**Kick-off: inline planetary gearbox reducer, 5:1**

Builders of small machine axes need more torque from a NEMA 23 stepper or servo without moving the motor off the output line. We will supply a single planetary gearbox, without a motor, at 2,000 a year.

**Ratings**
- Output 20 N·m continuous, 40 N·m briefly, in both directions; input 3,000 rpm.
- Shaft load 400 N across the middle of the free shaft, or 400 N along it either way.
- Bearing life at least 15,000 h (L10) at rated torque and speed with the side load.
- Backlash at the output no more than 15 arcmin.

**Output side (fixed by the machines)**
- 60 mm square frame. The machine plate has a 50 H7 bore and four M5 threads on a 70 mm circle. Only the gearbox side of the plate can be reached.
- Shaft 14 h7, ending 35.5 mm from the plate. Coupling hubs take the last 28 mm, with a 5 x 5 x 22 key and an M5 end thread.

**Input side (fixed by the motor)**
- Pilot 38.1 mm, four M4 screws on a 47.14 mm square.
- Plain round shaft, 6.35 mm, 20 to 25 mm long.
- Users must be able to change the motor without opening the gear room.

**Limits**
- No more than 55 mm from motor face to machine plate.
- No more than 1.0 kg.
- -10 to 80 °C at the housing, indoors, mounted in any attitude. Greased once, for life; the grease must stay in.

Processes and suppliers are open. Please bring a layout, load calculations and an assembly order to the first design meeting.

---

**What the ratings mean inside**

At 5:1 and about 97% efficiency, the input carries 20 / 5 / 0.97 = 4.1 N·m rated and 8.2 N·m at peak. The output turns at 600 rpm. Heights below are from the motor face.

**Fitting 5:1 into a 60 mm square**

1. **Teeth.** The sun has 24 teeth, each planet 36 and the ring 96, at module 0.5: 1 + 96/24 = 5. Since (24 + 96)/3 = 40 is whole, three planets stand evenly. Module 1 on the same pitch circles gives a 12-tooth sun, which is undercut. Module 0.75 gives 16 and 64 teeth, and 80/3 is not whole.

2. **Three planets.** They orbit at 15 mm, so each pin carries 20,000/(3 x 15) = 444 N. Two planets would put 667 N on each pin and cut needle life to about 7,700 h.

3. **Planet bearings.** A K 8 x 12 x 10 needle cage (C = 4.84 kN) turns at 600 x 96/36 = 1,600 rpm. Its life is (4,840/444)^(10/3) million turns, about 30,000 h, or 18,700 h if one planet takes 15% more. A plain bush of that size would see 5.6 MPa at 0.67 m/s, or 3.7 MPa·m/s, about twice what sintered bronze bears.

4. **Tooth strength.** Each sun mesh carries 4,000/(3 x 6) = 222 N. The root sees 222/(10.5 x 0.5) = 42 MPa, times about 5 for tooth shape and notch: 210 MPa, doubled at peak; the planets, bent both ways, bear about 600. Flank pressure is 474 x √(222/(10.5 x 12) x 2.5/1.5) = 810 MPa, or 1,150 at peak, against about 1,500. Sun and planets are therefore carburised 16MnCr5. The hollow ring flanks see about 440 MPa with 15% uneven sharing, which 42CrMo4 tempered to 30 HRC bears (about 720).

**Carrying 400 N on a short gearbox**

5. **A bearing on each side of the planets.** Two 6003 bearings side by side in the flange would stand 10 mm apart. The front one would carry 400 x 33.7/10 = 1,350 N and last about 2,900 h. So the carrier has a wall on both sides of the planets and a hub behind them. The 6003 in front and the 6807 behind are 31 mm apart, and carry 706 N and 306 N. With C about 6.4 kN, the front one lasts (6,370/706)³ million turns, about 20,000 h.

6. **One piece for shaft and carrier.** It is 42CrMo4. Three windows, 24 x 11.2 mm, take the planets, and the webs between them tie the walls together. At the keyway's inner end, short of the tapped end hole, the 11 mm round left beneath it carries 40 N·m at 16 x 40,000/(π x 11³) = 153 MPa. Fatigue at the keyway's notch has still to be worked out.

7. **Which ring is tight.** The side load stands still while the shaft turns, so the inner rings are pressed on. The front bearing locates the shaft both ways. The rear outer ring slides in its seat, with 0.6 mm behind it, so the two bearings do not fight.

**A housing that is also the ring gear**

8. **Teeth in the body.** A separate ring in an aluminium body must fit between the tooth roots (49.25 mm) and the inner edges of the screw holes (54.5 mm). That leaves 2.6 mm a side for two walls. So the middle block is steel and holds the teeth itself.

9. **Aluminium ends.** Flange and adapter contain about 67 cm³. In steel they would add 0.35 kg and break the 1.0 kg limit. They are 6061-T6.

10. **Joints.** Each end block has a 52 mm spigot in a ground register. Two 4 mm spring pins take the reaction, 40,000/59 = 680 N each at peak, against 5.6 kN in shear. Four M4 screws only clamp.

11. **Corner grooves.** The machine's screws go in from our side, so grooves run along the corners. An M5 head has 2 mm to each groove wall.

**Gripping a plain 6.35 mm shaft**

12. **The motor shaft enters the sun.** A separate coupling could not grip a sun stub until past the 25 mm shaft. With 9 mm of grip, the teeth would start at 34 mm at the earliest instead of 22, and the motor face would stand 62 mm from the plate.

13. **Clamp.** A slit collar squeezes the sun's slit shank. Its M5 screw, at 8.3 N·m, pulls about 8.3 kN. Levered about the collar's hinge, that is 8.3 x 19.8/13 = 12.6 kN on the shaft, which at a friction of 0.15 holds 12 N·m. An 8.5 mm side hole reaches the screw, so the gear room stays shut.

**Keeping the grease in**

14. Sealed ball bearings close both ends, and an O-ring seals each spigot. About 6 g of grease goes in. Over 60 °C of warming, the aluminium front seat grows 0.024 mm more than its bearing, which is more than the 0.02 mm press fit, so retaining compound holds and seals it.

**Making 2,000 a year**

All seven pieces are cut from bar: dies would not save the ground and bored seats.
- Flange and adapter: sawn from square bar, turned on both sides, grooves milled, drilled; only the adapter is anodised.
- Ring gear body: turned and milled from tempered bar, broached straight through, registers and faces ground, nickel plated. No quench follows, so it stays round.
- Carrier shaft: turned, windows and keyway milled, pin bores reamed in line, journals ground.
- Planets and sun: turned, hobbed, carburised, fits ground. The sun's shank stays soft so it can flex.
- Collar: turned, cross-drilled, tapped, slit, blackened.
- Bought: ball bearings, needle cages, pins, washers, shim, retaining rings, O-rings, spring pins, key, screws. There are no cables or hoses.

**Assembly**

1. Grease the needle cages and washers into the planets. Slide the planets into the windows, press the pins in from the front and stake them.
2. Fit the input bearing and its snap ring to the sun. Feed the sun in from behind and fit the bore ring.
3. Add the collar and its screw, only snug.
4. Press the front bearing into the flange from inside; fit its snap ring and the O-ring.
5. Draw the carrier into that bearing, then pick the shim and fit the circlip from outside.
6. Put the ring body, with its spring pins, over the planets. Add grease.
7. Press the rear bearing onto the hub by its inner ring. It is as wide as the ring's tooth tips, 47 mm, so it follows the ring body.
8. Fit the adapter with its O-ring, then the four screws and the key.

To change a motor, prop any hanging load, then slacken the clamp screw and take out the four motor screws. The staked pins make the carrier a unit that is replaced whole.

**Check against the brief**

| Target | Verdict |
|---|---|
| 5:1, 20 / 40 N·m | Ratio met; tooth strength met by calculation, shaft fatigue not shown; clamp grip, 12 against 8.2 N·m, to be tested |
| 3,000 rpm | Not shown: of 39 W lost at full load, the sides shed about 7 W (0.012 m² x 10 W/m²K x 60 K). Work out the plate's share, then test for heat |
| 400 N across or along | Met at the bearings, 706 N against 3.25 kN static; along the shaft, the flange's snap-ring groove sees 400/(π x 35.5 x 0.5) = 7 MPa, against about 240 |
| 15,000 h | Open: 18,700 h at a planet with 15% more load, but too little above 23%. No gear floats, so the sharing must be worked out from the tolerances |
| 15 arcmin | 8 from the teeth, about 12 with 0.018 mm of needle play; to be measured |
| Output and motor interfaces | Met: 50 h7 and 70 mm circle, 38.2 mm recess and 47.14 mm square; a 28 mm hub's chamfer must clear the 0.8 mm fillet |
| Motor change from outside | Met, by the 8.5 mm side hole |
| 55 mm | Met, 50 mm |
| 1.0 kg | About 0.8 kg from the drawn volumes; to be weighed |
| -10 to 80 °C, grease stays in | Open at the rear seat; to be tested in every attitude once that is sealed |

Weak spots still open:
- Backlash depends on sorting gears and pins into sets, whose limits are yet to be fixed.
- At 80 °C the rear seat opens by a further 0.033 mm. Oil from the grease can then creep past, so it needs an O-ring that isn't in the model yet.
- The clamp needs a dry shaft, and its access hole is open to dust. At a friction of 0.1 it holds 8 N·m, under the 8.2 at peak: the leaflet must demand degreasing, and the hole needs a plug.
- Only 0.8 mm of steel stands between the ring body's screw holes and the corner grooves; drilling must be tried.
- The gearing can be driven backward, and a brake on the motor lets a hanging load fall when the clamp slips or is slackened for a motor change. The data sheet and a leaflet in each box, both still to be written, must therefore allow a lifting axis only where the machine has its own brake on the output side of the gearbox, able to hold the load alone. They must also say to prop the load before the clamp is slackened. The buyer has yet to be asked about this limit.

design.py (build123d, millimetres) builds the pieces and their assembly, and ends with product, the parts list, where each made piece names the folder of its shop programs. Its other words: bodies: what moves as one, the first standing still; joins: how the copies of a body hold; joints: a tree, each at 0 in the pose drawn; couples: gears, screws, belts and cables; order: each copy with the way it comes from, and how far; show: about six seconds of the product at work; stands: false if it is held, hung or bolted down; mounted: what a wall, door or bench holds; set: formed after fitting; part_of: the larger machine; carries: the load of its use; yearly: how many are made in a year; spec: the ratings, loads, sizes and flows of such a product; tools: tool points with their payload; tolerances: datums, sizes and fits that matter, by piece.

FILE: design.py
"""Inline planetary gearbox, 60 mm square frame, one stage, 5:1, for a NEMA 23 motor."""

import math

from build123d import *


# ---- Housing: three blocks of one section
SIDE = 60
ADAPTER_H, RING_H, FLANGE_H = 19, 19, 12
GROOVE_WALL, GROOVE_R, GROOVE_LIP = 18.5, 5, 1.5  # corner grooves for the heads of the mounting screws
FLANGE_CORNER_D, FLANGE_EAR = 80, 8
ADAPTER_CORNER_D, ADAPTER_EAR = 77, 7
EDGE, LEAD, SEAM = 0.3, 0.5, 0.2  # broken edges, lead-in chamfers, the ring body's edges at its two joints
ROOT = 0.4  # radius in turned inside corners
RELIEF, RELIEF_W = 0.2, 1.1  # run-out for the grinding wheel at bearing shoulders
TIGHT, SNUG = 0.02, 0.01  # interference of key, planet pins and front seat; interference of the rear journal, play of the rear seat and the needles
DRILL_POINT = 140

# ---- Output face of the 60 mm frame: pilot 50 h7, four M5 on a 70 circle
PILOT_D, PILOT_H = 50, 4
PILOT_RELIEF_W, PILOT_RELIEF = 1, 0.3  # groove in the mounting face at the pilot's foot
MOUNT_CIRCLE, MOUNT_HOLE = 70, 5.5

# ---- Screws, ISO 4762, class 12.9: M4 through the body, M5 in the clamp
M4, M4_PITCH, M4_CLEAR = 4, 0.7, 4.5
M5, M5_PITCH, M5_CLEAR = 5, 0.8, 5.3
HEADS = {M4: (7, 3, 2.2), M5: (8.5, 4, 2.5)}  # diameter, key, depth of the socket
SCREW_CIRCLE, SCREW_ANGLE = 59, 45 + 13.5
COUNTERBORE_D, COUNTERBORE_DEPTH = 8, 4.5
BODY_SCREW_L, BODY_THREAD, BODY_DRILL = 35, 10, 12.5  # tightened to 3 N m
# Two spring pins clock the three blocks and carry the reaction: 680 N each at the peak torque, against 5.6 kN in shear.
DOWEL_D, DOWEL_L, DOWEL_WALL, DOWEL_LEAD, DOWEL_SLOT = 4, 30, 0.8, 0.75, 0.48  # ISO 8752
DOWEL_ANGLE, DOWEL_DEPTH = 119, 6  # on the screws' circle; the depth of their holes in flange and adapter

# ---- Motor face, NEMA 23: pilot 38.1, four M4 on a 47.14 square, shaft 6.35, 20 to 25 long
MOTOR_SQUARE, MOTOR_SINK = 47.14, 5
MOTOR_PILOT_D, MOTOR_PILOT_DEPTH = 38.2, 2  # the recess is 0.1 loose, so that the clamped shaft centres the motor
MOTOR_SHAFT_D, MOTOR_SHAFT_L, MOTOR_SHAFT_GAP = 6.35, 25, 1  # the longest shaft, and the room beyond it
ACCESS_D, ACCESS_OFFSET, CLAMP_Z = 8.5, 6.8, 7.7  # the side hole, in line with the clamp screw

# ---- Output shaft 14 h7, with a DIN 6885 A key, and an M5 end thread in a 60 degree centre
SHAFT_D, SHAFT_OUT, STEP_OUT, SHAFT_FILLET = 14, 35.5, 7, 0.8  # lengths from the mounting face
KEY_W, KEY_L, KEYWAY_DEPTH, KEY_FROM_END = 5, 22, 3, 3
CENTRE_D = 6.5
END_THREAD, END_DRILL = 12.5, 16

# ---- Gearing: involute spur teeth
MODULE, PRESSURE_ANGLE, SUN_TEETH, PLANET_TEETH, PLANETS = 0.5, 20, 24, 36, 3
RING_TEETH = SUN_TEETH + 2 * PLANET_TEETH
RATIO = 1 + RING_TEETH / SUN_TEETH
ORBIT = MODULE * (SUN_TEETH + PLANET_TEETH) / 2
# Gears and pins are sorted into sets: 8 arcmin of backlash in the teeth, about 12 with the needles' 0.018 of play.
SUN_THIN, PLANET_THIN, RING_THIN = 0.015, 0.02, 0.015  # off each tooth
SUN_TIP_D, PLANET_TIP_D, RING_TIP_D = MODULE * (SUN_TEETH + 2), MODULE * (PLANET_TEETH + 2), MODULE * (RING_TEETH - 2)
PLANET_W, PLANET_PLAY = 10.5, 0.1  # face width, and end play on each side
RING_PHASE, PLANET_PHASE = 180 / RING_TEETH, 180 / PLANET_TEETH  # a tooth of sun and ring stands in a gap of each planet
KEY_ANGLE = 180  # the key and the first planet lie toward -x
PLANET_ANGLES = [(KEY_ANGLE + k * 360 / PLANETS) % 360 for k in range(PLANETS)]

# ---- Bought parts. Ball bearings, with C3 play: bore, outside, width, ball, number of balls
FRONT_ID, FRONT_OD, FRONT_W, *_ = FRONT_BEARING = (17, 35, 10, 4.8, 10)  # 6003-2RS
REAR_ID, REAR_OD, REAR_W, *_ = REAR_BEARING = (35, 47, 7, 3, 22)  # 6807-2RS
INPUT_ID, INPUT_OD, INPUT_W, *_ = INPUT_BEARING = (10, 19, 5, 2.4, 10)  # 6800-2RS
SEAL_T, SEAL_SUNK, SLIP = 0.7, 0.2, 0.06  # SLIP: play in the holes of seals and washers
# The needles run on the pin (h5) and in the planet's ground bore (G6): 444 N at 1600 rpm, an L10 life of 30,000 h.
NEEDLE_OD, NEEDLE_W, NEEDLE_D, NEEDLE_L, NEEDLES = 12, 9.8, 2, 7.8, 10  # K 8 x 12 x 10
PIN_D, PIN_L, PIN_LEAD, PIN_EDGE = 8, 18, 0.8, 0.2
WASHER_OD, WASHER_T = 14, 0.5  # DIN 988
SHIM_OD, SHIM_T = 24, 0.3  # DIN 988; picked last, from outside, to fill the gap under the circlip
CIRCLIP_GROOVE, CIRCLIP_T, CIRCLIP_BACK, CIRCLIP_GAP = 16.2, 1.5, 2.6, 2.8  # DIN 471 17 x 1.5, heavy
LUG_H, LUG_W, LUG_HOLE = 5, 3.8, 2
FLANGE_GROOVE, FLANGE_CLIP_T, FLANGE_CLIP_B, FLANGE_CLIP_GAP = 36, 1.2, 2.3, 6  # snap ring SB 35
SUN_GROOVE, SUN_CLIP_T, SUN_CLIP_B, SUN_CLIP_GAP = 9.5, 0.8, 1.3, 2  # snap ring SW 10
BORE_GROOVE, BORE_CLIP_T, BORE_CLIP_B, BORE_CLIP_GAP = 19.6, 1, 1.75, 5  # snap ring SB 19
CLIP_PLAY = 0.1  # a groove is so much wider than its ring
ORING_CORD, ORING_GROOVE_D, ORING_GROOVE_W = 1, 50.4, 1.3  # O-ring 50 x 1 at the root of each spigot

# ---- Inside
REGISTER_D, REGISTER_DEPTH, SPIGOT_H, SPIGOT_PLAY = 52, 3, 2.9, 0.02  # flange and adapter each have a spigot in the ring body
FLANGE_LIP_D, FLANGE_LIP, FLANGE_MOUTH = 33, 1.2, 0.7  # the chamfered mouth round the front bearing
FLANGE_ROOM_D, FLANGE_ROOM_LEAD, FLANGE_CLIP_EDGE = 47, 1.6, 1.2  # the room's wide chamfer clears the planets
ADAPTER_BORE, ADAPTER_GAP = 36, 0.6  # the gap behind the rear bearing lets its outer ring float
REAR_SHOULDER_D, REAR_PROUD = 37, 0.2  # abutment of the 6807's inner ring, which stands so far proud of the hub's end
CAGE_D, CAGE_GAP, BOSS_D, SUN_ROOM_D = 46, 0.6, 19.5, 16
WINDOW_W, WINDOW_R, WINDOW_FLOOR, WINDOW_LEAD, WAIST = 24, 3.5, 3.8, 0.4, 0.6  # the waist's flanks chamfer the windows' mouths
PIN_DRILL, PIN_FLOOR, PIN_SUNK = 7.8, 0.7, 0.6  # the bores end so far behind the rear wall; the pins, so far below the front face
STAKE_W, STAKE_OVER, STAKE_H, DENT_W, DENT_OFFSET = 2, 0.5, 0.4, 1, 5  # two lugs over each pin, and the punch's dents
WASHER_SEAT_D, WASHER_SUNK = 14.2, 0.25  # a recess in each face of a planet centres its washer and holds it in grease
SHANK_PLAY, SHANK_SLIT, SLIT_W, SLIT_END_D, SUN_DRILL = 0.02, 10.3, 1, 2, 6.1
COLLAR_D, COLLAR_W, COLLAR_HINGE, COLLAR_GAP = 30, 9, 4, 1.3  # the slit runs on past the bore and leaves a hinge; the gap is to the carrier
CLAMP_SCREW_L, CLAMP_SEAT, CLAMP_POCKET, CLAMP_THREAD = 16, 7, 8.8, 3  # tightened to 8.3 N m, it holds about 12 N m on a dry shaft
PIN_HOLE, PLANET_BORE = PIN_D - TIGHT, NEEDLE_OD + SNUG
FRONT_SEAT_D, REAR_SEAT_D, REAR_JOURNAL = FRONT_OD - TIGHT, REAR_OD + SNUG, REAR_ID + SNUG
SPIGOT_D, SHANK_D = REGISTER_D - SPIGOT_PLAY, INPUT_ID - SHANK_PLAY

# ---- Heights above the motor face
Z_RING = ADAPTER_H
Z_FLANGE = Z_RING + RING_H
Z_MOUNT = Z_FLANGE + FLANGE_H
Z_END = Z_MOUNT + SHAFT_OUT
Z_FRONT = Z_MOUNT + PILOT_H - FLANGE_LIP - FRONT_W
Z_CIRCLIP = Z_FRONT + FRONT_W + SHIM_T
Z_CARRIER = CLAMP_Z + COLLAR_W / 2 + COLLAR_GAP
Z_REAR = Z_CARRIER - REAR_PROUD
Z_PLANET = Z_FLANGE - REGISTER_DEPTH - PLANET_W + WASHER_SUNK
Z_INPUT = Z_CARRIER + REAR_W / 2
Z_SUN = CLAMP_Z - COLLAR_W / 2
Z_KEY = Z_END - KEY_FROM_END - KEY_L / 2
Z_SCREW = Z_MOUNT - COUNTERBORE_DEPTH
Z_DOWEL = Z_RING + (RING_H + DOWEL_L) / 2

# ---- Heights in each piece, from its own origin
FLANGE_TOP = FLANGE_H + PILOT_H
FLANGE_SEAT = FLANGE_TOP - FLANGE_LIP
FLANGE_ROOF = FLANGE_SEAT - FRONT_W - FLANGE_CLIP_T - CLIP_PLAY - FLANGE_CLIP_EDGE
ADAPTER_TOP = ADAPTER_H + SPIGOT_H
ADAPTER_FLOOR = Z_REAR - ADAPTER_GAP
RING_TEETH_TOP = RING_H - REGISTER_DEPTH
CARRIER_L = Z_END - Z_CARRIER
CARRIER_STEP = Z_MOUNT + STEP_OUT - Z_CARRIER
CARRIER_FRONT = Z_FRONT - Z_CARRIER
CARRIER_INPUT = Z_INPUT - Z_CARRIER
CARRIER_SHOULDER = Z_REAR + REAR_W - Z_CARRIER
PLANET_HUB = PLANET_W - 2 * WASHER_SUNK
WINDOW_H = PLANET_HUB + 2 * (WASHER_T + PLANET_PLAY)
WINDOW_Z = Z_PLANET + PLANET_W / 2 - Z_CARRIER
WINDOW_FACES = (WINDOW_Z - WINDOW_H / 2, WINDOW_Z + WINDOW_H / 2)
CAGE_TOP = Z_FLANGE + FLANGE_ROOF - CAGE_GAP - Z_CARRIER
CARRIER_PIN = CAGE_TOP - PIN_SUNK - PIN_L
CARRIER_REAR = CARRIER_PIN + PIN_FLOOR
PIN_REAMED = CARRIER_PIN + LEAD
SUN_ROOM = WINDOW_FACES[1] + 1
SUN_L = Z_PLANET + PLANET_W + LEAD - Z_SUN
SUN_SHOULDER = Z_INPUT + INPUT_W - Z_SUN
SUN_BORE = MOTOR_SHAFT_L + MOTOR_SHAFT_GAP - Z_SUN
SUN_DRILLED = SUN_BORE + 1
CARRIER_KEY = Z_KEY - Z_CARRIER
# from and to of the ring grooves
FRONT_CLIP_GROOVE = (Z_CIRCLIP - Z_CARRIER - CLIP_PLAY, Z_CIRCLIP - Z_CARRIER + CIRCLIP_T)
FLANGE_CLIP_GROOVE = (FLANGE_ROOF + FLANGE_CLIP_EDGE, FLANGE_SEAT - FRONT_W)
BORE_CLIP_GROOVE = (CARRIER_INPUT - BORE_CLIP_T - CLIP_PLAY, CARRIER_INPUT)
SUN_CLIP_GROOVE = (SUN_SHOULDER - INPUT_W - SUN_CLIP_T - CLIP_PLAY, SUN_SHOULDER - INPUT_W)
# (diameter, height) corners of the cage's waist
WAIST_CORNERS = [(CAGE_D, WINDOW_FACES[0] - WINDOW_LEAD), (CAGE_D - 2 * WAIST, WINDOW_FACES[0] - WINDOW_LEAD + WAIST),
                 (CAGE_D - 2 * WAIST, WINDOW_FACES[1] + WINDOW_LEAD - WAIST), (CAGE_D, WINDOW_FACES[1] + WINDOW_LEAD)]


def polar(radius, angle):
    return radius * math.cos(math.radians(angle)), radius * math.sin(math.radians(angle))


def point_depth(d, angle=DRILL_POINT):
    return d / 2 / math.tan(math.radians(angle / 2))


SCREW_PLACES = [polar(SCREW_CIRCLE / 2, SCREW_ANGLE + 90 * k) for k in range(4)]
DOWEL_PLACES = [polar(SCREW_CIRCLE / 2, DOWEL_ANGLE + 180 * k) for k in range(2)]
MOUNT_PLACES = [polar(MOUNT_CIRCLE / 2, 45 + 90 * k) for k in range(4)]
MOTOR_PLACES = [(x * MOTOR_SQUARE / 2, y * MOTOR_SQUARE / 2) for x, y in ((1, 1), (-1, 1), (-1, -1), (1, -1))]
PLANET_PLACES = [polar(ORBIT, angle) for angle in PLANET_ANGLES]


def half_section(*corners):
    """A turned outline through (diameter, z) corners; a third size chamfers the corner, a fourth rounds it."""
    with BuildSketch(Plane.XZ) as section:
        Polygon(*[(d / 2, z) for d, z, *_ in corners], align=None)
        for d, z, *edge in corners:
            if edge:
                corner = section.vertices().sort_by_distance((d / 2, z, 0))[0]
                chamfer(corner, edge[0]) if edge[0] else fillet(corner, edge[1])
    return section.sketch


def ring_groove(d, floor_d, span):
    """The four corners of a groove in a turned outline."""
    return (d, span[0]), (floor_d, span[0]), (floor_d, span[1]), (d, span[1])


def relief(d, shoulder, inside=False):
    """The corners of a run-out groove that lies just below a shoulder."""
    return ring_groove(d, d + 2 * RELIEF * (1 if inside else -1), (shoulder - RELIEF_W, shoulder))[:3]


def grooved_square():
    """The section that the three blocks share."""
    with BuildSketch() as section:
        Rectangle(SIDE, SIDE)
        with GridLocations(2 * GROOVE_WALL + SIDE / 2, 2 * GROOVE_WALL + SIDE / 2, 2, 2):
            RectangleRounded(SIDE / 2, SIDE / 2, GROOVE_R, mode=Mode.SUBTRACT)
        fillet([v for v in section.vertices() if max(abs(v.X), abs(v.Y)) > SIDE / 2 - EDGE], GROOVE_LIP)
    return section.sketch


def flank(teeth, thin):
    """(radius, degrees from the tooth's middle) along an involute flank, from its foot to the tip circle."""
    pitch, alpha = MODULE * teeth / 2, math.radians(PRESSURE_ANGLE)
    base = pitch * math.cos(alpha)
    at_base = (math.pi * MODULE / 2 - thin) / (2 * pitch) + math.tan(alpha) - alpha
    first, last = (math.sqrt(max((r / base) ** 2 - 1, 0.01)) for r in (pitch - MODULE, pitch + MODULE))
    rolls = [first + (last - first) * k / 4 for k in range(5)]
    return [(base * math.hypot(1, t), math.degrees(at_base - t + math.atan(t))) for t in rolls]


def gear_outline(teeth, thin, addendum=1, dedendum=1.25, phase=0):
    """A toothed outline with the middle of one tooth at the angle phase."""
    pitch, step, side = MODULE * teeth / 2, 360 / teeth, flank(teeth, thin)
    with BuildSketch() as outline:
        with BuildLine():
            for at in (phase + k * step for k in range(teeth)):
                rising, falling = [polar(r, at - a) for r, a in side], [polar(r, at + a) for r, a in reversed(side)]
                Spline(rising)
                ThreePointArc(rising[-1], polar(pitch + addendum * MODULE, at), falling[0])
                Spline(falling)
                ThreePointArc(falling[-1], polar(pitch - dedendum * MODULE, at + step / 2), polar(side[0][0], at + step - side[0][1]))
        make_face()
    return outline.sketch


def ring_gaps():
    """The room inside the ring's teeth."""
    return gear_outline(RING_TEETH, -RING_THIN, addendum=1.25, dedendum=1, phase=RING_PHASE)


def spigot_section(face, way):
    """A spigot that stands on the joint face at that height, with the O-ring's groove at its root."""
    end, land = face + way * SPIGOT_H, face + way * ORING_GROOVE_W
    return half_section((0, end), (SPIGOT_D, end, EDGE), (SPIGOT_D, land), (ORING_GROOVE_D, land), (ORING_GROOVE_D, face), (0, face))


def dowel_holes(face, way):
    """The two blind holes for the spring pins, drilled from the joint face at that height."""
    floor = face + way * DOWEL_DEPTH
    with BuildPart() as hole:
        revolve(half_section((0, face), (DOWEL_D + 2 * EDGE, face), (DOWEL_D, face + way * EDGE), (DOWEL_D, floor),
                             (0, floor + way * point_depth(DOWEL_D))), Axis.Z)
    return [Pos(x, y) * hole.part for x, y in DOWEL_PLACES]


def make_output_flange():
    """Origin: the face that lies on the ring gear body."""
    with BuildPart() as flange:
        extrude(grooved_square(), amount=FLANGE_H - FLANGE_EAR)
        with BuildSketch(Plane.XY.offset(FLANGE_H)):
            Rectangle(SIDE, SIDE)
            Circle(FLANGE_CORNER_D / 2, mode=Mode.INTERSECT)
        extrude(amount=-FLANGE_EAR)
        # pilot with its relief, and the spigot
        revolve(half_section((0, FLANGE_H), (PILOT_D, FLANGE_H), (PILOT_D, FLANGE_TOP, LEAD), (0, FLANGE_TOP)), Axis.Z)
        with BuildSketch(Plane.XY.offset(FLANGE_H)):
            Circle(PILOT_D / 2 + PILOT_RELIEF_W)
            Circle(PILOT_D / 2, mode=Mode.SUBTRACT)
        extrude(amount=-PILOT_RELIEF, mode=Mode.SUBTRACT)
        revolve(spigot_section(0, -1), Axis.Z)
        # room for the carrier, and the seat of the front bearing between snap ring and shoulder
        revolve(half_section((0, -SPIGOT_H), (FLANGE_ROOM_D + 2 * FLANGE_ROOM_LEAD, -SPIGOT_H), (FLANGE_ROOM_D, FLANGE_ROOM_LEAD - SPIGOT_H),
                             (FLANGE_ROOM_D, FLANGE_ROOF, 0, ROOT), (FRONT_SEAT_D, FLANGE_ROOF, EDGE),
                             *ring_groove(FRONT_SEAT_D, FLANGE_GROOVE, FLANGE_CLIP_GROOVE), (FRONT_SEAT_D, FLANGE_SEAT),
                             (FLANGE_LIP_D, FLANGE_SEAT), (FLANGE_LIP_D, FLANGE_TOP - FLANGE_MOUTH),
                             (FLANGE_LIP_D + 2 * FLANGE_MOUTH, FLANGE_TOP), (0, FLANGE_TOP)), Axis.Z, mode=Mode.SUBTRACT)
        with Locations(Plane.XY.offset(FLANGE_H)):
            with Locations(MOUNT_PLACES):
                CounterSinkHole(MOUNT_HOLE / 2, MOUNT_HOLE / 2 + EDGE / 2, counter_sink_angle=90)
            with Locations(SCREW_PLACES):
                CounterBoreHole(M4_CLEAR / 2, COUNTERBORE_D / 2, COUNTERBORE_DEPTH)
        add(dowel_holes(0, 1), mode=Mode.SUBTRACT)
    return flange.part


def make_ring_gear_body():
    """Origin: the face that lies on the adapter."""
    with BuildPart() as body:
        extrude(grooved_square(), amount=RING_H)
        chamfer(body.faces().filter_by(Axis.Z).edges(), SEAM)
        # registers for the spigots of adapter and flange
        for face, way in ((0, 1), (RING_H, -1)):
            floor = face + way * REGISTER_DEPTH
            revolve(half_section((0, face), (REGISTER_D + 2 * EDGE, face), (REGISTER_D, face + way * EDGE), (REGISTER_D, floor), (0, floor)),
                    Axis.Z, mode=Mode.SUBTRACT)
        # No quench follows the broach, so the ring stays round; its flanks carry 440 MPa at the rated torque and bear about 720.
        extrude(ring_gaps(), amount=RING_H, mode=Mode.SUBTRACT)  # broached in tempered steel, not shaped and nitrided
        with Locations(Plane.XY.offset(RING_H)):
            with Locations(SCREW_PLACES):
                Hole(M4_CLEAR / 2)
        with Locations([(x, y, RING_H) for x, y in DOWEL_PLACES], [Plane((x, y, 0), z_dir=(0, 0, -1)) for x, y in DOWEL_PLACES]):
            CounterSinkHole(DOWEL_D / 2, DOWEL_D / 2 + EDGE, counter_sink_angle=90)
    return body.part


def make_motor_adapter():
    """Origin: the motor face."""
    tap_drill = M4 - M4_PITCH
    with BuildPart() as adapter:
        extrude(grooved_square(), amount=ADAPTER_H)
        with BuildSketch():
            Rectangle(SIDE, SIDE)
            Circle(ADAPTER_CORNER_D / 2, mode=Mode.INTERSECT)
        extrude(amount=ADAPTER_EAR)
        revolve(spigot_section(ADAPTER_H, 1), Axis.Z)
        # recess for the motor's pilot, room for the collar, and the seat of the rear bearing
        revolve(half_section((0, 0), (MOTOR_PILOT_D + 2 * EDGE, 0), (MOTOR_PILOT_D, EDGE), (MOTOR_PILOT_D, MOTOR_PILOT_DEPTH),
                             (ADAPTER_BORE, MOTOR_PILOT_DEPTH, EDGE), (ADAPTER_BORE, ADAPTER_FLOOR, EDGE),
                             (REAR_SEAT_D, ADAPTER_FLOOR, 0, ROOT), (REAR_SEAT_D, ADAPTER_TOP - LEAD),
                             (REAR_SEAT_D + 2 * LEAD, ADAPTER_TOP), (0, ADAPTER_TOP)), Axis.Z, mode=Mode.SUBTRACT)
        # blind threads for the body screws
        with Locations(Plane.XY.offset(ADAPTER_H)):
            with Locations(SCREW_PLACES):
                Hole(M4 / 2, BODY_THREAD)
                Hole(tap_drill / 2, BODY_DRILL)
        add(dowel_holes(ADAPTER_H, -1), mode=Mode.SUBTRACT)
        # threads for the motor, countersunk at both ends
        with Locations(Plane.XY.offset(ADAPTER_EAR), Plane.XY.rotated((180, 0, 0))):
            with Locations(MOTOR_PLACES):
                CounterSinkHole(M4 / 2, MOTOR_SINK / 2, ADAPTER_EAR, counter_sink_angle=90)
        # the way to the clamp screw
        with BuildSketch(Plane.YZ):
            with Locations((-ACCESS_OFFSET, CLAMP_Z)):
                Circle(ACCESS_D / 2)
        extrude(amount=-SIDE / 2, mode=Mode.SUBTRACT)
    return adapter.part


def carrier_blank():
    """The carrier shaft before its pins are staked."""
    tap_drill = M5 - M5_PITCH
    with BuildPart() as carrier:
        revolve(half_section(
            (0, 0), (REAR_JOURNAL, 0, LEAD), *relief(REAR_JOURNAL, CARRIER_SHOULDER), (REAR_SHOULDER_D, CARRIER_SHOULDER),
            (REAR_SHOULDER_D, CARRIER_REAR, 0, ROOT), (CAGE_D, CARRIER_REAR, EDGE), *WAIST_CORNERS,
            (CAGE_D, CAGE_TOP, EDGE), (BOSS_D, CAGE_TOP, 0, SHAFT_FILLET), (BOSS_D, CARRIER_FRONT, EDGE), (FRONT_ID - 2 * RELIEF, CARRIER_FRONT),
            (FRONT_ID - 2 * RELIEF, CARRIER_FRONT + RELIEF_W), (FRONT_ID, CARRIER_FRONT + RELIEF_W),
            *ring_groove(FRONT_ID, CIRCLIP_GROOVE, FRONT_CLIP_GROOVE), (FRONT_ID, CARRIER_STEP, EDGE),
            (SHAFT_D, CARRIER_STEP, 0, SHAFT_FILLET), (SHAFT_D, CARRIER_L, LEAD), (0, CARRIER_L)), Axis.Z)
        # seat of the input bearing with its ring groove, and room for the sun
        revolve(half_section(
            (0, 0), (INPUT_OD + 2 * LEAD, 0), (INPUT_OD, LEAD), *ring_groove(INPUT_OD, BORE_GROOVE, BORE_CLIP_GROOVE),
            *relief(INPUT_OD, CARRIER_INPUT + INPUT_W, inside=True), (SUN_ROOM_D, CARRIER_INPUT + INPUT_W), (SUN_ROOM_D, SUN_ROOM),
            (0, SUN_ROOM + point_depth(SUN_ROOM_D))), Axis.Z, mode=Mode.SUBTRACT)
        # tapped centre hole
        revolve(half_section(
            (0, CARRIER_L), (CENTRE_D, CARRIER_L), (M5, CARRIER_L - point_depth(CENTRE_D - M5, 60)), (M5, CARRIER_L - END_THREAD),
            (tap_drill, CARRIER_L - END_THREAD), (tap_drill, CARRIER_L - END_DRILL), (0, CARRIER_L - END_DRILL - point_depth(tap_drill))),
            Axis.Z, mode=Mode.SUBTRACT)
        # planet windows; the three webs between them tie the walls together
        for angle in PLANET_ANGLES:
            with BuildSketch(Plane.YZ.rotated((0, 0, angle)).offset(WINDOW_FLOOR)):
                with Locations((0, WINDOW_Z)):
                    RectangleRounded(WINDOW_W, WINDOW_H, WINDOW_R)
            extrude(amount=CAGE_D / 2, mode=Mode.SUBTRACT)
        # pin bores through both walls; they end on a flat floor in the hub, short of the rear bearing, and vent beside it
        with Locations(Plane.XY.offset(CAGE_TOP)):
            with Locations(PLANET_PLACES):
                Hole(PIN_DRILL / 2, CAGE_TOP - CARRIER_PIN)
                CounterSinkHole(PIN_HOLE / 2, PIN_HOLE / 2 + EDGE, CAGE_TOP - PIN_REAMED, counter_sink_angle=90)
        with BuildSketch(Plane.YZ.rotated((0, 0, KEY_ANGLE)).offset(SHAFT_D / 2)):
            with Locations((0, CARRIER_KEY)):
                SlotOverall(KEY_L, KEY_W - TIGHT, rotation=90)
        extrude(amount=-KEYWAY_DEPTH, mode=Mode.SUBTRACT)
    return carrier.part


def make_carrier_shaft():
    """Output shaft and planet cage in one piece, staked over its pins. Origin: its rear face."""
    with BuildPart() as carrier:
        add(carrier_blank())
        with BuildSketch(Plane.XY.offset(CAGE_TOP - PIN_SUNK)):
            with PolarLocations(ORBIT, PLANETS, KEY_ANGLE):
                with GridLocations(0, PIN_D, 1, 2):
                    Rectangle(STAKE_W, 2 * STAKE_OVER)
        extrude(amount=STAKE_H)
        with BuildSketch(Plane.XY.offset(CAGE_TOP)):
            with PolarLocations(ORBIT, PLANETS, KEY_ANGLE):
                with GridLocations(0, 2 * DENT_OFFSET, 1, 2):
                    Rectangle(STAKE_W, DENT_W)
        extrude(amount=-STAKE_H * STAKE_OVER / DENT_W, mode=Mode.SUBTRACT)
    return carrier.part


def make_planet_gear():
    """Its bore is the needles' outer raceway. Origin: its rear face."""
    with BuildPart() as planet:
        extrude(gear_outline(PLANET_TEETH, PLANET_THIN), amount=PLANET_W)
        for z, way in ((0, 1), (PLANET_W, -1)):
            floor = z + way * WASHER_SUNK
            revolve(half_section((0, z), (WASHER_SEAT_D, z), (WASHER_SEAT_D, floor), (PLANET_BORE, floor, EDGE),
                                 (PLANET_BORE, PLANET_W / 2), (0, PLANET_W / 2)), Axis.Z, mode=Mode.SUBTRACT)
            # the tooth ends are chamfered to slide into mesh
            revolve(half_section((PLANET_TIP_D - 2 * EDGE, z), (PLANET_TIP_D + 2 * EDGE, z), (PLANET_TIP_D + 2 * EDGE, z + 2 * way * EDGE)),
                    Axis.Z, mode=Mode.SUBTRACT)
    return planet.part


def make_sun_gear():
    """Sun, journal and slit shank in one piece. Origin: the end of the shank."""
    with BuildPart() as sun:
        revolve(half_section(
            (0, 0), (SHANK_D, 0, EDGE), *ring_groove(SHANK_D, SUN_GROOVE, SUN_CLIP_GROOVE)[:3], (INPUT_ID, SUN_CLIP_GROOVE[1]),
            *relief(INPUT_ID, SUN_SHOULDER), (0, SUN_SHOULDER)), Axis.Z)
        extrude(Plane.XY.offset(SUN_SHOULDER) * gear_outline(SUN_TEETH, SUN_THIN), amount=SUN_L - SUN_SHOULDER)
        revolve(half_section((SUN_TIP_D - 2 * LEAD, SUN_L), (SUN_TIP_D + 2 * LEAD, SUN_L), (SUN_TIP_D + 2 * LEAD, SUN_L - 2 * LEAD)),
                Axis.Z, mode=Mode.SUBTRACT)
        # ground bore for the NEMA 23 shaft: its closed half centres the shaft, its slit half grips it
        revolve(half_section(
            (0, 0), (MOTOR_SHAFT_D + 2 * EDGE, 0), (MOTOR_SHAFT_D, EDGE), (MOTOR_SHAFT_D, SUN_BORE), (SUN_DRILL, SUN_BORE), (SUN_DRILL, SUN_DRILLED),
            (0, SUN_DRILLED + point_depth(SUN_DRILL))), Axis.Z, mode=Mode.SUBTRACT)
        with BuildSketch(Plane.XZ):  # the slit ends in a round hole
            Rectangle(SLIT_W, SHANK_SLIT, align=(Align.CENTER, Align.MIN))
            with Locations((0, SHANK_SLIT)):
                Circle(SLIT_END_D / 2)
        extrude(amount=INPUT_ID, both=True, mode=Mode.SUBTRACT)
        with BuildSketch(Plane.YZ):  # the clamp screw lies in this notch, which keeps a slack collar in its place
            with Locations((-ACCESS_OFFSET, COLLAR_W / 2)):
                Circle(M5_CLEAR / 2)
        extrude(amount=INPUT_ID, both=True, mode=Mode.SUBTRACT)
    return sun.part


def make_clamp_collar():
    """Origin: its middle. The screw runs along x, across the slit."""
    with BuildPart() as collar:
        revolve(half_section((INPUT_ID, -COLLAR_W / 2, EDGE), (COLLAR_D, -COLLAR_W / 2, EDGE),
                             (COLLAR_D, COLLAR_W / 2, EDGE), (INPUT_ID, COLLAR_W / 2, EDGE)), Axis.Z)
        with Locations((0, COLLAR_D / 2 - COLLAR_HINGE)):
            Box(SLIT_W, COLLAR_D, COLLAR_W, align=(Align.CENTER, Align.MAX, Align.CENTER), mode=Mode.SUBTRACT)
        for d, way in ((M5, 1), (M5_CLEAR, -1)):  # the thread begins beyond the bore
            with BuildSketch(Plane.YZ.offset(CLAMP_THREAD)):
                with Locations((-ACCESS_OFFSET, 0)):
                    Circle(d / 2)
            extrude(amount=way * COLLAR_D, mode=Mode.SUBTRACT)
        with Locations((-CLAMP_SEAT, CLAMP_POCKET / 2 - ACCESS_OFFSET)):  # seat of the head
            Box(COLLAR_D, COLLAR_D, COLLAR_W, align=(Align.MAX, Align.MAX, Align.CENTER), mode=Mode.SUBTRACT)
    return collar.part


# ---- Bought parts
def race_sizes(size):
    """Diameters of a bearing's ball circle, inner land, outer land and seal."""
    bore, outside, _, ball, _ = size
    pitch = (bore + outside) / 2
    return pitch, pitch - 0.6 * ball, pitch + 0.6 * ball, pitch + 1.1 * ball


def bearing_ring(size, outer):
    bore, outside, width, ball, _ = size
    pitch, inner_land, outer_land, seal = race_sizes(size)
    recess = SEAL_SUNK + SEAL_T
    with BuildPart() as ring:
        if outer:
            revolve(half_section((seal, 0), (outside, 0, EDGE), (outside, width, EDGE), (seal, width), (seal, width - recess),
                                 (outer_land, width - recess), (outer_land, recess), (seal, recess)), Axis.Z)
        else:
            revolve(half_section((bore, 0, EDGE), (inner_land, 0), (inner_land, width), (bore, width, EDGE)), Axis.Z)
        with Locations((0, 0, width / 2)):
            Torus(pitch / 2, ball / 2 + 0.01, mode=Mode.SUBTRACT)
    return ring.part


def bearing_balls(size):
    _, _, width, ball, count = size
    pitch = race_sizes(size)[0]
    with BuildPart() as balls:
        with BuildSketch(Plane.XZ):  # cage
            with Locations((pitch / 2, width / 2)):
                Rectangle(0.3 * ball, 0.3 * ball)
        revolve(axis=Axis.Z)
        with Locations((0, 0, width / 2)):
            with PolarLocations(pitch / 2, count, 180 / count):
                Sphere(ball / 2, rotation=(90, 0, 0))
    return balls.part


def flat_ring(inside, outside, thick, gap=0):
    """A seal, washer or shim; with a gap, a snap ring."""
    with BuildPart() as ring:
        with BuildSketch():
            Circle(outside / 2)
            Circle(inside / 2, mode=Mode.SUBTRACT)
            if gap:
                Rectangle(gap, outside, align=(Align.CENTER, Align.MAX), mode=Mode.SUBTRACT)
        extrude(amount=thick)
    return ring.part


def bearing_seal(size):
    _, inner_land, _, seal = race_sizes(size)
    return flat_ring(inner_land + SLIP, seal, SEAL_T)


def make_needle_set():
    """Needles and cage as one. Origin: its middle."""
    middle = (PIN_D + PLANET_BORE) / 4
    with BuildPart() as needles:
        Cylinder(middle + 0.35 * NEEDLE_D, NEEDLE_W)
        Hole(middle - 0.35 * NEEDLE_D)
        with PolarLocations(middle, NEEDLES):
            Cylinder((NEEDLE_D - SNUG) / 2, NEEDLE_L)
    return needles.part


def make_planet_pin():
    with BuildPart() as pin:
        revolve(half_section((0, 0), (PIN_D - 2 * EDGE, 0), (PIN_D, PIN_LEAD), (PIN_D, PIN_L, PIN_EDGE), (0, PIN_L)), Axis.Z)
    return pin.part


def make_spring_pin():
    """Origin: its upper end. The slot faces -y."""
    with BuildPart() as pin:
        with Locations((0, 0, -DOWEL_L / 2)):
            Cylinder(DOWEL_D / 2, DOWEL_L)
            chamfer(pin.edges().filter_by(GeomType.CIRCLE), DOWEL_LEAD, 0.5 * DOWEL_WALL)
            Cylinder(DOWEL_D / 2 - DOWEL_WALL, DOWEL_L, mode=Mode.SUBTRACT)
        with Locations((0, -DOWEL_D / 2, -DOWEL_L / 2)):
            Box(DOWEL_SLOT, DOWEL_D, DOWEL_L, mode=Mode.SUBTRACT)
    return pin.part


def make_circlip():
    inner, across = CIRCLIP_GROOVE / 2, (CIRCLIP_GAP + LUG_W) / 2
    with BuildPart() as circlip:
        with BuildSketch() as flat:
            with Locations((0, 0.2 * CIRCLIP_BACK)):
                Circle(inner + 0.8 * CIRCLIP_BACK)  # off centre: the ring thins toward its lugs
            with Locations((-across, -0.6 * inner), (across, -0.6 * inner)):
                Rectangle(LUG_W, inner + LUG_H, align=(Align.CENTER, Align.MAX))
            Circle(inner + LUG_H, mode=Mode.INTERSECT)
            Circle(inner, mode=Mode.SUBTRACT)
            Rectangle(CIRCLIP_GAP, inner + 2 * LUG_H, align=(Align.CENTER, Align.MAX), mode=Mode.SUBTRACT)
            fillet(flat.vertices(), EDGE)
            down = math.sqrt((inner + LUG_H - LUG_HOLE) ** 2 - across**2)
            with Locations((-across, -down), (across, -down)):
                Circle(LUG_HOLE / 2, mode=Mode.SUBTRACT)
        extrude(amount=CIRCLIP_T)
    return circlip.part


def make_key():
    with BuildPart() as key:
        with BuildSketch():
            SlotOverall(KEY_L, KEY_W)
        extrude(amount=KEY_W)
        chamfer(key.faces().sort_by(Axis.Z)[0].edges() + key.faces().sort_by(Axis.Z)[-1].edges(), EDGE)
    return key.part


def make_o_ring():
    with BuildPart() as ring:
        Torus((ORING_GROOVE_D + ORING_CORD) / 2, ORING_CORD / 2)
    return ring.part


def cap_screw(d, length):
    """The head is as high as the thread is wide."""
    head_d, key, socket = HEADS[d]
    with BuildPart() as screw:
        revolve(half_section((0, -length), (d, -length, LEAD), (d, 0), (head_d, 0), (head_d, d, ROOT), (0, d)), Axis.Z)
        with BuildSketch(Plane.XY.offset(d)):
            RegularPolygon(key / 2, 6, major_radius=False)
        extrude(amount=-socket, mode=Mode.SUBTRACT)
    return screw.part


if __name__ == "__main__":
    planet, needles, pin, spring_pin, o_ring = make_planet_gear(), make_needle_set(), make_planet_pin(), make_spring_pin(), make_o_ring()
    washer, body_screw = flat_ring(PIN_D + SLIP, WASHER_OD, WASHER_T), cap_screw(M4, BODY_SCREW_L)
    front_seal, rear_seal, input_seal = bearing_seal(FRONT_BEARING), bearing_seal(REAR_BEARING), bearing_seal(INPUT_BEARING)
    washer_heights = (Z_PLANET + WASHER_SUNK - WASHER_T, Z_PLANET + PLANET_W - WASHER_SUNK)

    def seal_places(z, width):
        return Pos(0, 0, z + SEAL_SUNK), Pos(0, 0, z + width - SEAL_SUNK - SEAL_T)

    assembly = Compound(children=[
        Pos(0, 0, Z_RING) * make_ring_gear_body(),  # Ring gear body-1
        Pos(0, 0, Z_FLANGE) * make_output_flange(),  # Output flange-1
        Pos(0, 0, 0) * make_motor_adapter(),  # Motor adapter-1
        *[Pos(x, y, Z_SCREW) * body_screw for x, y in SCREW_PLACES],  # Body screw, thread lock
        *[Pos(x, y, Z_DOWEL) * Rot(0, 0, DOWEL_ANGLE) * spring_pin for x, y in DOWEL_PLACES],  # Spring pin
        *[Pos(0, 0, z) * o_ring for z in (Z_FLANGE - ORING_GROOVE_W / 2, Z_RING + ORING_GROOVE_W / 2)],  # O-ring
        Pos(0, 0, Z_CARRIER) * make_carrier_shaft(),  # Carrier shaft-1
        Pos(KEYWAY_DEPTH - SHAFT_D / 2, 0, Z_KEY) * Rot(0, -90, 0) * make_key(),  # Key-1
        Pos(0, 0, Z_FRONT) * bearing_ring(FRONT_BEARING, outer=True),  # Front bearing outer ring-1
        Pos(0, 0, Z_FRONT) * bearing_ring(FRONT_BEARING, outer=False),  # Front bearing inner ring-1
        Pos(0, 0, Z_FRONT) * bearing_balls(FRONT_BEARING),  # Front bearing balls-1
        *[place * front_seal for place in seal_places(Z_FRONT, FRONT_W)],  # Front bearing seal
        Pos(0, 0, Z_FRONT - FLANGE_CLIP_T) * flat_ring(FLANGE_GROOVE - 2 * FLANGE_CLIP_B, FLANGE_GROOVE, FLANGE_CLIP_T, FLANGE_CLIP_GAP),  # Flange snap ring-1
        Pos(0, 0, Z_FRONT + FRONT_W) * flat_ring(FRONT_ID + SLIP, SHIM_OD, SHIM_T),  # Shim-1
        Pos(0, 0, Z_CIRCLIP) * Rot(0, 0, KEY_ANGLE + 90) * make_circlip(),  # Front circlip-1
        Pos(0, 0, Z_REAR) * bearing_ring(REAR_BEARING, outer=True),  # Rear bearing outer ring-1
        Pos(0, 0, Z_REAR) * bearing_ring(REAR_BEARING, outer=False),  # Rear bearing inner ring-1
        Pos(0, 0, Z_REAR) * bearing_balls(REAR_BEARING),  # Rear bearing balls-1
        *[place * rear_seal for place in seal_places(Z_REAR, REAR_W)],  # Rear bearing seal
        *[Pos(x, y, Z_PLANET) * Rot(0, 0, PLANET_PHASE) * planet for x, y in PLANET_PLACES],  # Planet gear
        *[Pos(x, y, Z_PLANET + PLANET_W / 2) * needles for x, y in PLANET_PLACES],  # Needle bearing needles
        *[Pos(x, y, Z_CARRIER + CARRIER_PIN) * pin for x, y in PLANET_PLACES],  # Planet pin
        *[Pos(x, y, z) * washer for z in washer_heights for x, y in PLANET_PLACES],  # Thrust washer
        Pos(0, 0, Z_SUN) * make_sun_gear(),  # Sun gear-1
        Pos(0, 0, Z_INPUT) * bearing_ring(INPUT_BEARING, outer=True),  # Input bearing outer ring-1
        Pos(0, 0, Z_INPUT) * bearing_ring(INPUT_BEARING, outer=False),  # Input bearing inner ring-1
        Pos(0, 0, Z_INPUT) * bearing_balls(INPUT_BEARING),  # Input bearing balls-1
        *[place * input_seal for place in seal_places(Z_INPUT, INPUT_W)],  # Input bearing seal
        Pos(0, 0, Z_INPUT - SUN_CLIP_T) * flat_ring(SUN_GROOVE, SUN_GROOVE + 2 * SUN_CLIP_B, SUN_CLIP_T, SUN_CLIP_GAP),  # Sun snap ring-1
        Pos(0, 0, Z_INPUT - BORE_CLIP_T) * flat_ring(BORE_GROOVE - 2 * BORE_CLIP_B, BORE_GROOVE, BORE_CLIP_T, BORE_CLIP_GAP),  # Bore snap ring-1
        Pos(0, 0, CLAMP_Z) * make_clamp_collar(),  # Clamp collar-1
        Pos(-CLAMP_SEAT, -ACCESS_OFFSET, CLAMP_Z) * Rot(0, -90, 0) * cap_screw(M5, CLAMP_SCREW_L),  # Clamp screw, thread lock-1
    ])

UP, DOWN = [0, 0, 1], [0, 0, -1]
EACH_PLANET = range(1, PLANETS + 1)
RATED_NM, PEAK_NM, EFFICIENCY, INPUT_RPM = 20, 40, 0.97, 3000
SHAFT_LOAD = 400  # N, along the shaft or across its middle


def bearing_pieces(name, bought, grams):
    parts = (("outer ring", "bearing steel", "ground steel"), ("inner ring", "bearing steel", "ground steel"),
             ("balls", "bearing steel", "bright steel"), ("seal", "rubber NBR", "black rubber"))
    return {f"{name} {part}": {"bought": bought, "material": material, "finish": finish, "grams": mass} for (part, material, finish), mass in zip(parts, grams)}


def outer_parts(name):
    return [f"{name} outer ring-1", f"{name} balls-1", f"{name} seal-1", f"{name} seal-2"]


def whole_bearing(name):
    return [*outer_parts(name), f"{name} inner ring-1"]


def spring_ring(bought):
    return {"bought": bought, "material": "spring steel", "finish": "blackened spring steel"}


def planet_steps(k):
    outward = [*polar(1, PLANET_ANGLES[k - 1]), 0]
    return [{"group": f"planet {k}", "steps": [{"put": [f"Planet gear-{k}"]},
                                               {"put": [f"Needle bearing needles-{k}"], "from": UP, "travel": 12},
                                               {"put": [f"Thrust washer-{k}"], "from": DOWN, "travel": 3},
                                               {"put": [f"Thrust washer-{k + PLANETS}"], "from": UP, "travel": 3}]},
            {"put": [f"@planet {k}"], "from": outward, "travel": 20},
            {"put": [f"Planet pin-{k}"], "from": UP, "travel": 66}]


def limits(d, z, size, position=None, **more):
    """A round face about the piece's axis; a datum has no position."""
    return {"at": [d / 2, 0, z], "size": size, **({"position": position} if position else {}), **more}


def level(d, z, place):
    """A plane face across the piece's axis."""
    return {"at": [d / 2, 0, z], "place": place}


# The gearbox is sold without a motor: it has no drive, cable, board or sensor of its own.
# The front bearing locates the shaft both ways, between shoulders and rings; the rear bearing's outer ring floats in the adapter.
# The sealed bearings in their seats and the two O-rings keep about 6 g of grease in for life; the grease is not drawn
product = {
    "name": "Inline planetary gearbox reducer, 60 mm frame, 5:1",
    "yearly": 2000,
    "pieces": {
        "Output flange": {"folder": "output_flange", "material": "aluminium 6061-T6", "finish": "aluminium"},
        "Ring gear body": {"folder": "ring_gear_body", "material": "alloy steel 42CrMo4", "finish": "nickel"},
        "Motor adapter": {"folder": "motor_adapter", "material": "aluminium 6061-T6", "finish": "black anodised"},
        "Carrier shaft": {"folder": "carrier_shaft", "material": "alloy steel 42CrMo4", "finish": "ground steel", "set": True},
        "Planet gear": {"folder": "planet_gear", "material": "case-hardening steel 16MnCr5", "finish": "steel"},
        "Sun gear": {"folder": "sun_gear", "material": "case-hardening steel 16MnCr5", "finish": "steel"},
        "Clamp collar": {"folder": "clamp_collar", "material": "alloy steel 42CrMo4", "finish": "blackened steel"},
        **bearing_pieces("Front bearing", "sealed ball bearing 6003-2RS C3, 17 x 35 x 10", (19, 13, 5, 1)),
        **bearing_pieces("Rear bearing", "sealed ball bearing 6807-2RS C3, 35 x 47 x 7", (13, 12, 3, 0.8)),
        **bearing_pieces("Input bearing", "sealed ball bearing 6800-2RS C3, 10 x 19 x 5", (2.7, 1.9, 0.7, 0.1)),
        "Needle bearing needles": {"bought": "needle roller and cage assembly K 8 x 12 x 10 TN, C 4.84 kN", "material": "bearing steel 100Cr6 needles in a polyamide cage",
                                   "finish": "bright steel", "grams": 2},
        "Planet pin": {"bought": "hardened and ground pin 8 h5 x 18, bearing steel, Ra 0.2", "material": "hardened steel, 60 HRC", "finish": "ground steel", "grams": 7.1},
        "Thrust washer": {"bought": "shim ring 8 x 14 x 0.5, steel, DIN 988", "material": "steel strip, cold rolled", "finish": "steel", "grams": 0.407},
        "Shim": {"bought": "shim ring 17 x 24 x 0.3, steel, DIN 988", "material": "steel strip, cold rolled", "finish": "blackened steel", "grams": 0.53},
        "Spring pin": {"bought": "slotted spring pin ISO 8752 4 x 30, heavy duty, 11.24 kN", "material": "spring steel", "finish": "oiled spring steel", "grams": 1.77},
        "Front circlip": spring_ring("shaft circlip DIN 471 17 x 1.5, heavy, groove 16.2 x 1.6"),
        "Flange snap ring": spring_ring("bore snap ring SB 35 x 1.2, groove 36 x 1.3"),
        "Sun snap ring": spring_ring("shaft snap ring SW 10 x 0.8, groove 9.5 x 0.9"),
        "Bore snap ring": spring_ring("bore snap ring SB 19 x 1, groove 19.6 x 1.1"),
        "O-ring": {"bought": "ORING 50x1", "material": "rubber NBR", "finish": "black rubber"},
        "Key": {"bought": "parallel key DIN6885 A 5 x 5 x 22, steel C45", "material": "steel C45", "finish": "bright steel", "grams": 4.1},
        "Body screw, thread lock": {"bought": f"ISO4762 M4x{BODY_SCREW_L}", "finish": "blackened steel"},
        "Clamp screw, thread lock": {"bought": f"ISO4762 M5x{CLAMP_SCREW_L}", "finish": "blackened steel"},
    },
    "bodies": {  # balls and needles roll at speeds of their own and the thrust washers float; each is listed with a neighbour
        "housing": ["Ring gear body-1", "Output flange-1", "Motor adapter-1", *outer_parts("Front bearing"), *outer_parts("Rear bearing")],
        "carrier": ["Carrier shaft-1", "Key-1", "Shim-1", "Front circlip-1", "Bore snap ring-1",
                    "Front bearing inner ring-1", "Rear bearing inner ring-1", *outer_parts("Input bearing"),
                    *[f"Planet pin-{k}" for k in EACH_PLANET]],
        "sun": ["Sun gear-1", "Input bearing inner ring-1", "Sun snap ring-1", "Clamp collar-1", "Clamp screw, thread lock-1"],
        **{f"planet {k}": [f"Planet gear-{k}", f"Needle bearing needles-{k}", f"Thrust washer-{k}", f"Thrust washer-{k + PLANETS}"] for k in EACH_PLANET},
    },
    "joins": [
        # Aluminium lets go of a ring when warm: the front seat (N6) is wetted with retaining compound, which holds and seals it to 80 C.
        ["Front bearing outer ring-1", "Output flange-1", "press"],
        # The rear inner ring turns under the shaft's load, so its journal is k5; the outer ring stands still and slides in its H6 seat.
        ["Rear bearing inner ring-1", "Carrier shaft-1", "press"],
        # These two journals are j5. The input bearing's outer ring (H6) slides.
        ["Front bearing inner ring-1", "Carrier shaft-1", "press"],
        ["Input bearing inner ring-1", "Sun gear-1", "press"],
        ["Key-1", "Carrier shaft-1", "press"],
        ["Front circlip-1", "Carrier shaft-1", "snap"],
        ["Flange snap ring-1", "Output flange-1", "snap"],
        ["Bore snap ring-1", "Carrier shaft-1", "snap"],
        ["Sun snap ring-1", "Sun gear-1", "snap"],
        ["Clamp collar-1", "Sun gear-1", "clamp"],  # only snug until a motor shaft is in the bore
        *[[f"Planet pin-{k}", "Carrier shaft-1", how] for k in EACH_PLANET for how in ("press", "stake")],
        *[[f"Spring pin-{k}", block, "press"] for k in (1, 2) for block in ("Ring gear body-1", "Output flange-1", "Motor adapter-1")],
    ],
    "joints": [
        {"name": "output", "type": "hinge", "on": "housing", "moves": "carrier", "at": [0, 0, Z_FRONT], "axis": UP},
        # the sun runs in the carrier and on the motor shaft; its angle is counted from the housing
        {"name": "input", "type": "hinge", "on": "housing", "moves": "sun", "at": [0, 0, Z_INPUT], "axis": UP},
        *[{"name": f"planet {k}", "type": "hinge", "on": "carrier", "moves": f"planet {k}", "at": [*PLANET_PLACES[k - 1], Z_PLANET + PLANET_W / 2], "axis": UP}
          for k in EACH_PLANET],
    ],
    "couples": [
        {"follows": "output", "drive": "input", "ratio": 1 / RATIO, "between": ["Planet gear-1", "Sun gear-1"]},
        *[{"follows": f"planet {k}", "drive": "output", "ratio": -RING_TEETH / PLANET_TEETH, "between": [f"Planet gear-{k}", "Ring gear body-1"]}
          for k in EACH_PLANET],
    ],
    "order": [
        {"group": "carrier", "steps": [
            {"put": ["Carrier shaft-1"]},
            *[step for k in EACH_PLANET for step in planet_steps(k)],
            {"group": "sun", "steps": [{"put": ["Sun gear-1"]},
                                       {"put": whole_bearing("Input bearing"), "from": DOWN, "travel": 22},
                                       {"put": ["Sun snap ring-1"], "from": DOWN, "travel": 17}]},
            {"put": ["@sun"], "from": DOWN, "travel": 25},
            {"put": ["Bore snap ring-1"], "from": DOWN, "travel": 17},
            {"put": ["Clamp collar-1"], "from": DOWN, "travel": 12},
            {"put": ["Clamp screw, thread lock-1"], "from": [-1, 0, 0], "travel": 35}]},
        {"put": ["Output flange-1"]},
        {"put": whole_bearing("Front bearing"), "from": DOWN, "travel": 20},
        {"put": ["Flange snap ring-1"], "from": DOWN, "travel": 10},
        {"put": ["O-ring-1"], "from": DOWN, "travel": 5},
        {"put": ["@carrier"], "from": DOWN, "travel": 55},
        {"put": ["Shim-1"], "from": UP, "travel": 36},
        {"put": ["Front circlip-1"], "from": UP, "travel": 36},
        {"group": "ring", "steps": [{"put": ["Ring gear body-1"]}, {"put": ["Spring pin-1", "Spring pin-2"], "from": UP, "travel": 26}]},
        {"put": ["@ring"], "from": DOWN, "travel": 42},
        {"put": whole_bearing("Rear bearing"), "from": DOWN, "travel": 20},  # pressed by its inner ring, with the shaft's end on the anvil
        {"group": "adapter", "steps": [{"put": ["Motor adapter-1"]},
                                       {"put": ["O-ring-2"], "from": UP, "travel": 5}]},
        {"put": ["@adapter"], "from": DOWN, "travel": 22},
        {"put": [f"Body screw, thread lock-{k + 1}" for k in range(len(SCREW_PLACES))], "from": UP, "travel": 45},
        {"put": ["Key-1"], "from": [-1, 0, 0], "travel": 6},
    ],
    "show": [{"move": {"input": RATIO * 360}, "seconds": 4, "steady": True}, {"move": {"input": RATIO * 180}, "seconds": 2, "steady": True}],
    "part_of": "machine axis with its NEMA 23 motor",
    "carries": [{"on": ["Carrier shaft-1"], "newtons": SHAFT_LOAD}],
    "stands": False,
    "mounted": ["Output flange-1"],
    "tools": [{"on": "Carrier shaft-1", "at": [0, 0, Z_KEY], "payload_kg": SHAFT_LOAD / 10}],  # the rated load on the shaft, as a mass
    "spec": {
        "size": [SIDE, SIDE, Z_END],
        "grams": 900,
        "mates": [["Output flange-1", f"PCD {MOUNT_CIRCLE}"], ["Motor adapter-1", "NEMA 23"], ["Carrier shaft-1", "M5"]],
        # "rated" is the input torque that the gearing is rated for; a NEMA 23 motor gives up to about 3 N m
        "work": [{"drive": "input", "by": "motor", "out": "output", "travel": 360 / RATIO, "newtons": 1000 * RATED_NM,
                  "rated": round(1000 * RATED_NM / RATIO / EFFICIENCY)}],
        "loads": [{"on": "Carrier shaft-1", "newtons": SHAFT_LOAD, "way": [0, 1, 0], "at": [0, 0, Z_KEY]},
                  {"on": "Carrier shaft-1", "newtons": SHAFT_LOAD, "way": UP, "at": [0, 0, Z_END]},
                  {"joint": "output", "newton_metres": PEAK_NM}],
        "rpm": INPUT_RPM,
        "celsius": [-10, 80],
    },
    # Each gear's teeth run true to its datum bore or journal within 0.015; the ring's registers are ground from its teeth.
    "tolerances": {
        "Output flange": {"general": "ISO 2768-mK", "datums": [[SIDE / 2 - 1, 0, 0], [SPIGOT_D / 2, 0, 1 - SPIGOT_H]], "features": [
            limits(SPIGOT_D, 1 - SPIGOT_H, "js6"),
            limits(FRONT_SEAT_D, FLANGE_SEAT - FRONT_W / 2, "JS6", 0.02, ra=0.8),
            limits(PILOT_D, FLANGE_H + PILOT_H / 2, "h7", 0.03),
            limits(ORING_GROOVE_D, -ORING_GROOVE_W / 2, "js8", 0.03),
            level(FLANGE_LIP_D + 1, FLANGE_SEAT, 0.03),
            level(FLANGE_GROOVE - LEAD, FLANGE_CLIP_GROOVE[0], 0.03)]},
        "Ring gear body": {"general": "ISO 2768-mK", "datums": [[SIDE / 2 - 1, 0, RING_H], [REGISTER_D / 2, 0, RING_H - REGISTER_DEPTH / 2]], "features": [
            limits(REGISTER_D, RING_H - REGISTER_DEPTH / 2, "H6"),
            limits(REGISTER_D, REGISTER_DEPTH / 2, "H6", 0.01),
            limits(RING_TIP_D, RING_H / 2, "H8", 0.03),  # the tips are broached with the flanks
            level(SIDE - 2, 0, 0.02),
            *[{"at": [x, y, RING_H / 2], "d": DOWEL_D, "size": "H12", "position": 0.1} for x, y in DOWEL_PLACES]]},
        "Motor adapter": {"general": "ISO 2768-mK", "datums": [[SIDE / 2 - 1, 0, ADAPTER_H], [SPIGOT_D / 2, 0, ADAPTER_TOP - 1]], "features": [
            limits(SPIGOT_D, ADAPTER_TOP - 1, "js6"),
            limits(REAR_SEAT_D, Z_REAR + REAR_W / 2, [-0.01, 0.006], 0.02, ra=0.8),  # 47 H6
            limits(MOTOR_PILOT_D, MOTOR_PILOT_DEPTH / 2, "H8", 0.04),
            limits(ORING_GROOVE_D, ADAPTER_H + ORING_GROOVE_W / 2, "js8", 0.03),
            level(REAR_OD - 2, ADAPTER_FLOOR, 0.05),
            level(SIDE - 2, 0, 0.05)]},
        "Carrier shaft": {"general": "ISO 2768-mK", "datums": [[BOSS_D / 2 - LEAD, 0, CARRIER_FRONT], [FRONT_ID / 2, 0, CARRIER_FRONT + FRONT_W / 2]], "features": [
            limits(SHAFT_D, CARRIER_KEY, "h7", 0.02, ra=0.8),
            limits(FRONT_ID, CARRIER_FRONT + FRONT_W / 2, [-0.003, 0.005], ra=0.4),
            limits(REAR_JOURNAL, REAR_W / 2, [-0.008, 0.003], 0.01, ra=0.4),  # 35 k5
            limits(INPUT_OD, CARRIER_INPUT + INPUT_W / 2, "H6", 0.01, ra=0.8),
            level(INPUT_OD - 1, CARRIER_INPUT + INPUT_W, 0.05),
            level(BORE_GROOVE - EDGE, BORE_CLIP_GROOVE[0], 0.05),
            level(REAR_ID - 2, 0, 0.05),
            level(REAR_SHOULDER_D - 1, CARRIER_SHOULDER, 0.05),
            *[{"at": [-ORBIT, WASHER_OD / 2 - 1, z], "place": 0.03} for z in WINDOW_FACES],
            *[{"at": [1 - SHAFT_D / 2, way * (KEY_W - TIGHT) / 2, CARRIER_KEY], "place": 0.015} for way in (1, -1)],
            *[{"at": [x, y, z], "d": PIN_HOLE, "size": "H6", "position": 0.02} for x, y in PLANET_PLACES for z in (CARRIER_REAR + 1, CAGE_TOP - 2)]]},
        "Planet gear": {"general": "ISO 2768-mK", "datums": [[WASHER_OD / 2 - EDGE, 0, WASHER_SUNK], [PLANET_BORE / 2, 0, PLANET_W / 2]], "features": [
            limits(PLANET_BORE, PLANET_W / 2, [-0.004, 0.007], ra=0.2),
            level(WASHER_OD - 2 * EDGE, PLANET_W - WASHER_SUNK, 0.04)]},
        "Sun gear": {"general": "ISO 2768-mK", "datums": [[INPUT_ID / 2, 0, SUN_SHOULDER], [INPUT_ID / 2, 0, SUN_SHOULDER - INPUT_W / 2]], "features": [
            limits(INPUT_ID, SUN_SHOULDER - INPUT_W / 2, [-0.002, 0.004], ra=0.4),
            limits(MOTOR_SHAFT_D, SUN_SHOULDER - INPUT_W / 2, "H7", 0.02),
            limits(SHANK_D, COLLAR_W / 2, "js7", 0.02),
            level(SUN_GROOVE + RELIEF, SUN_CLIP_GROOVE[0], 0.05)]},
        "Clamp collar": {"general": "ISO 2768-fK", "features": [limits(INPUT_ID, 0, "H7")]},
    },
}
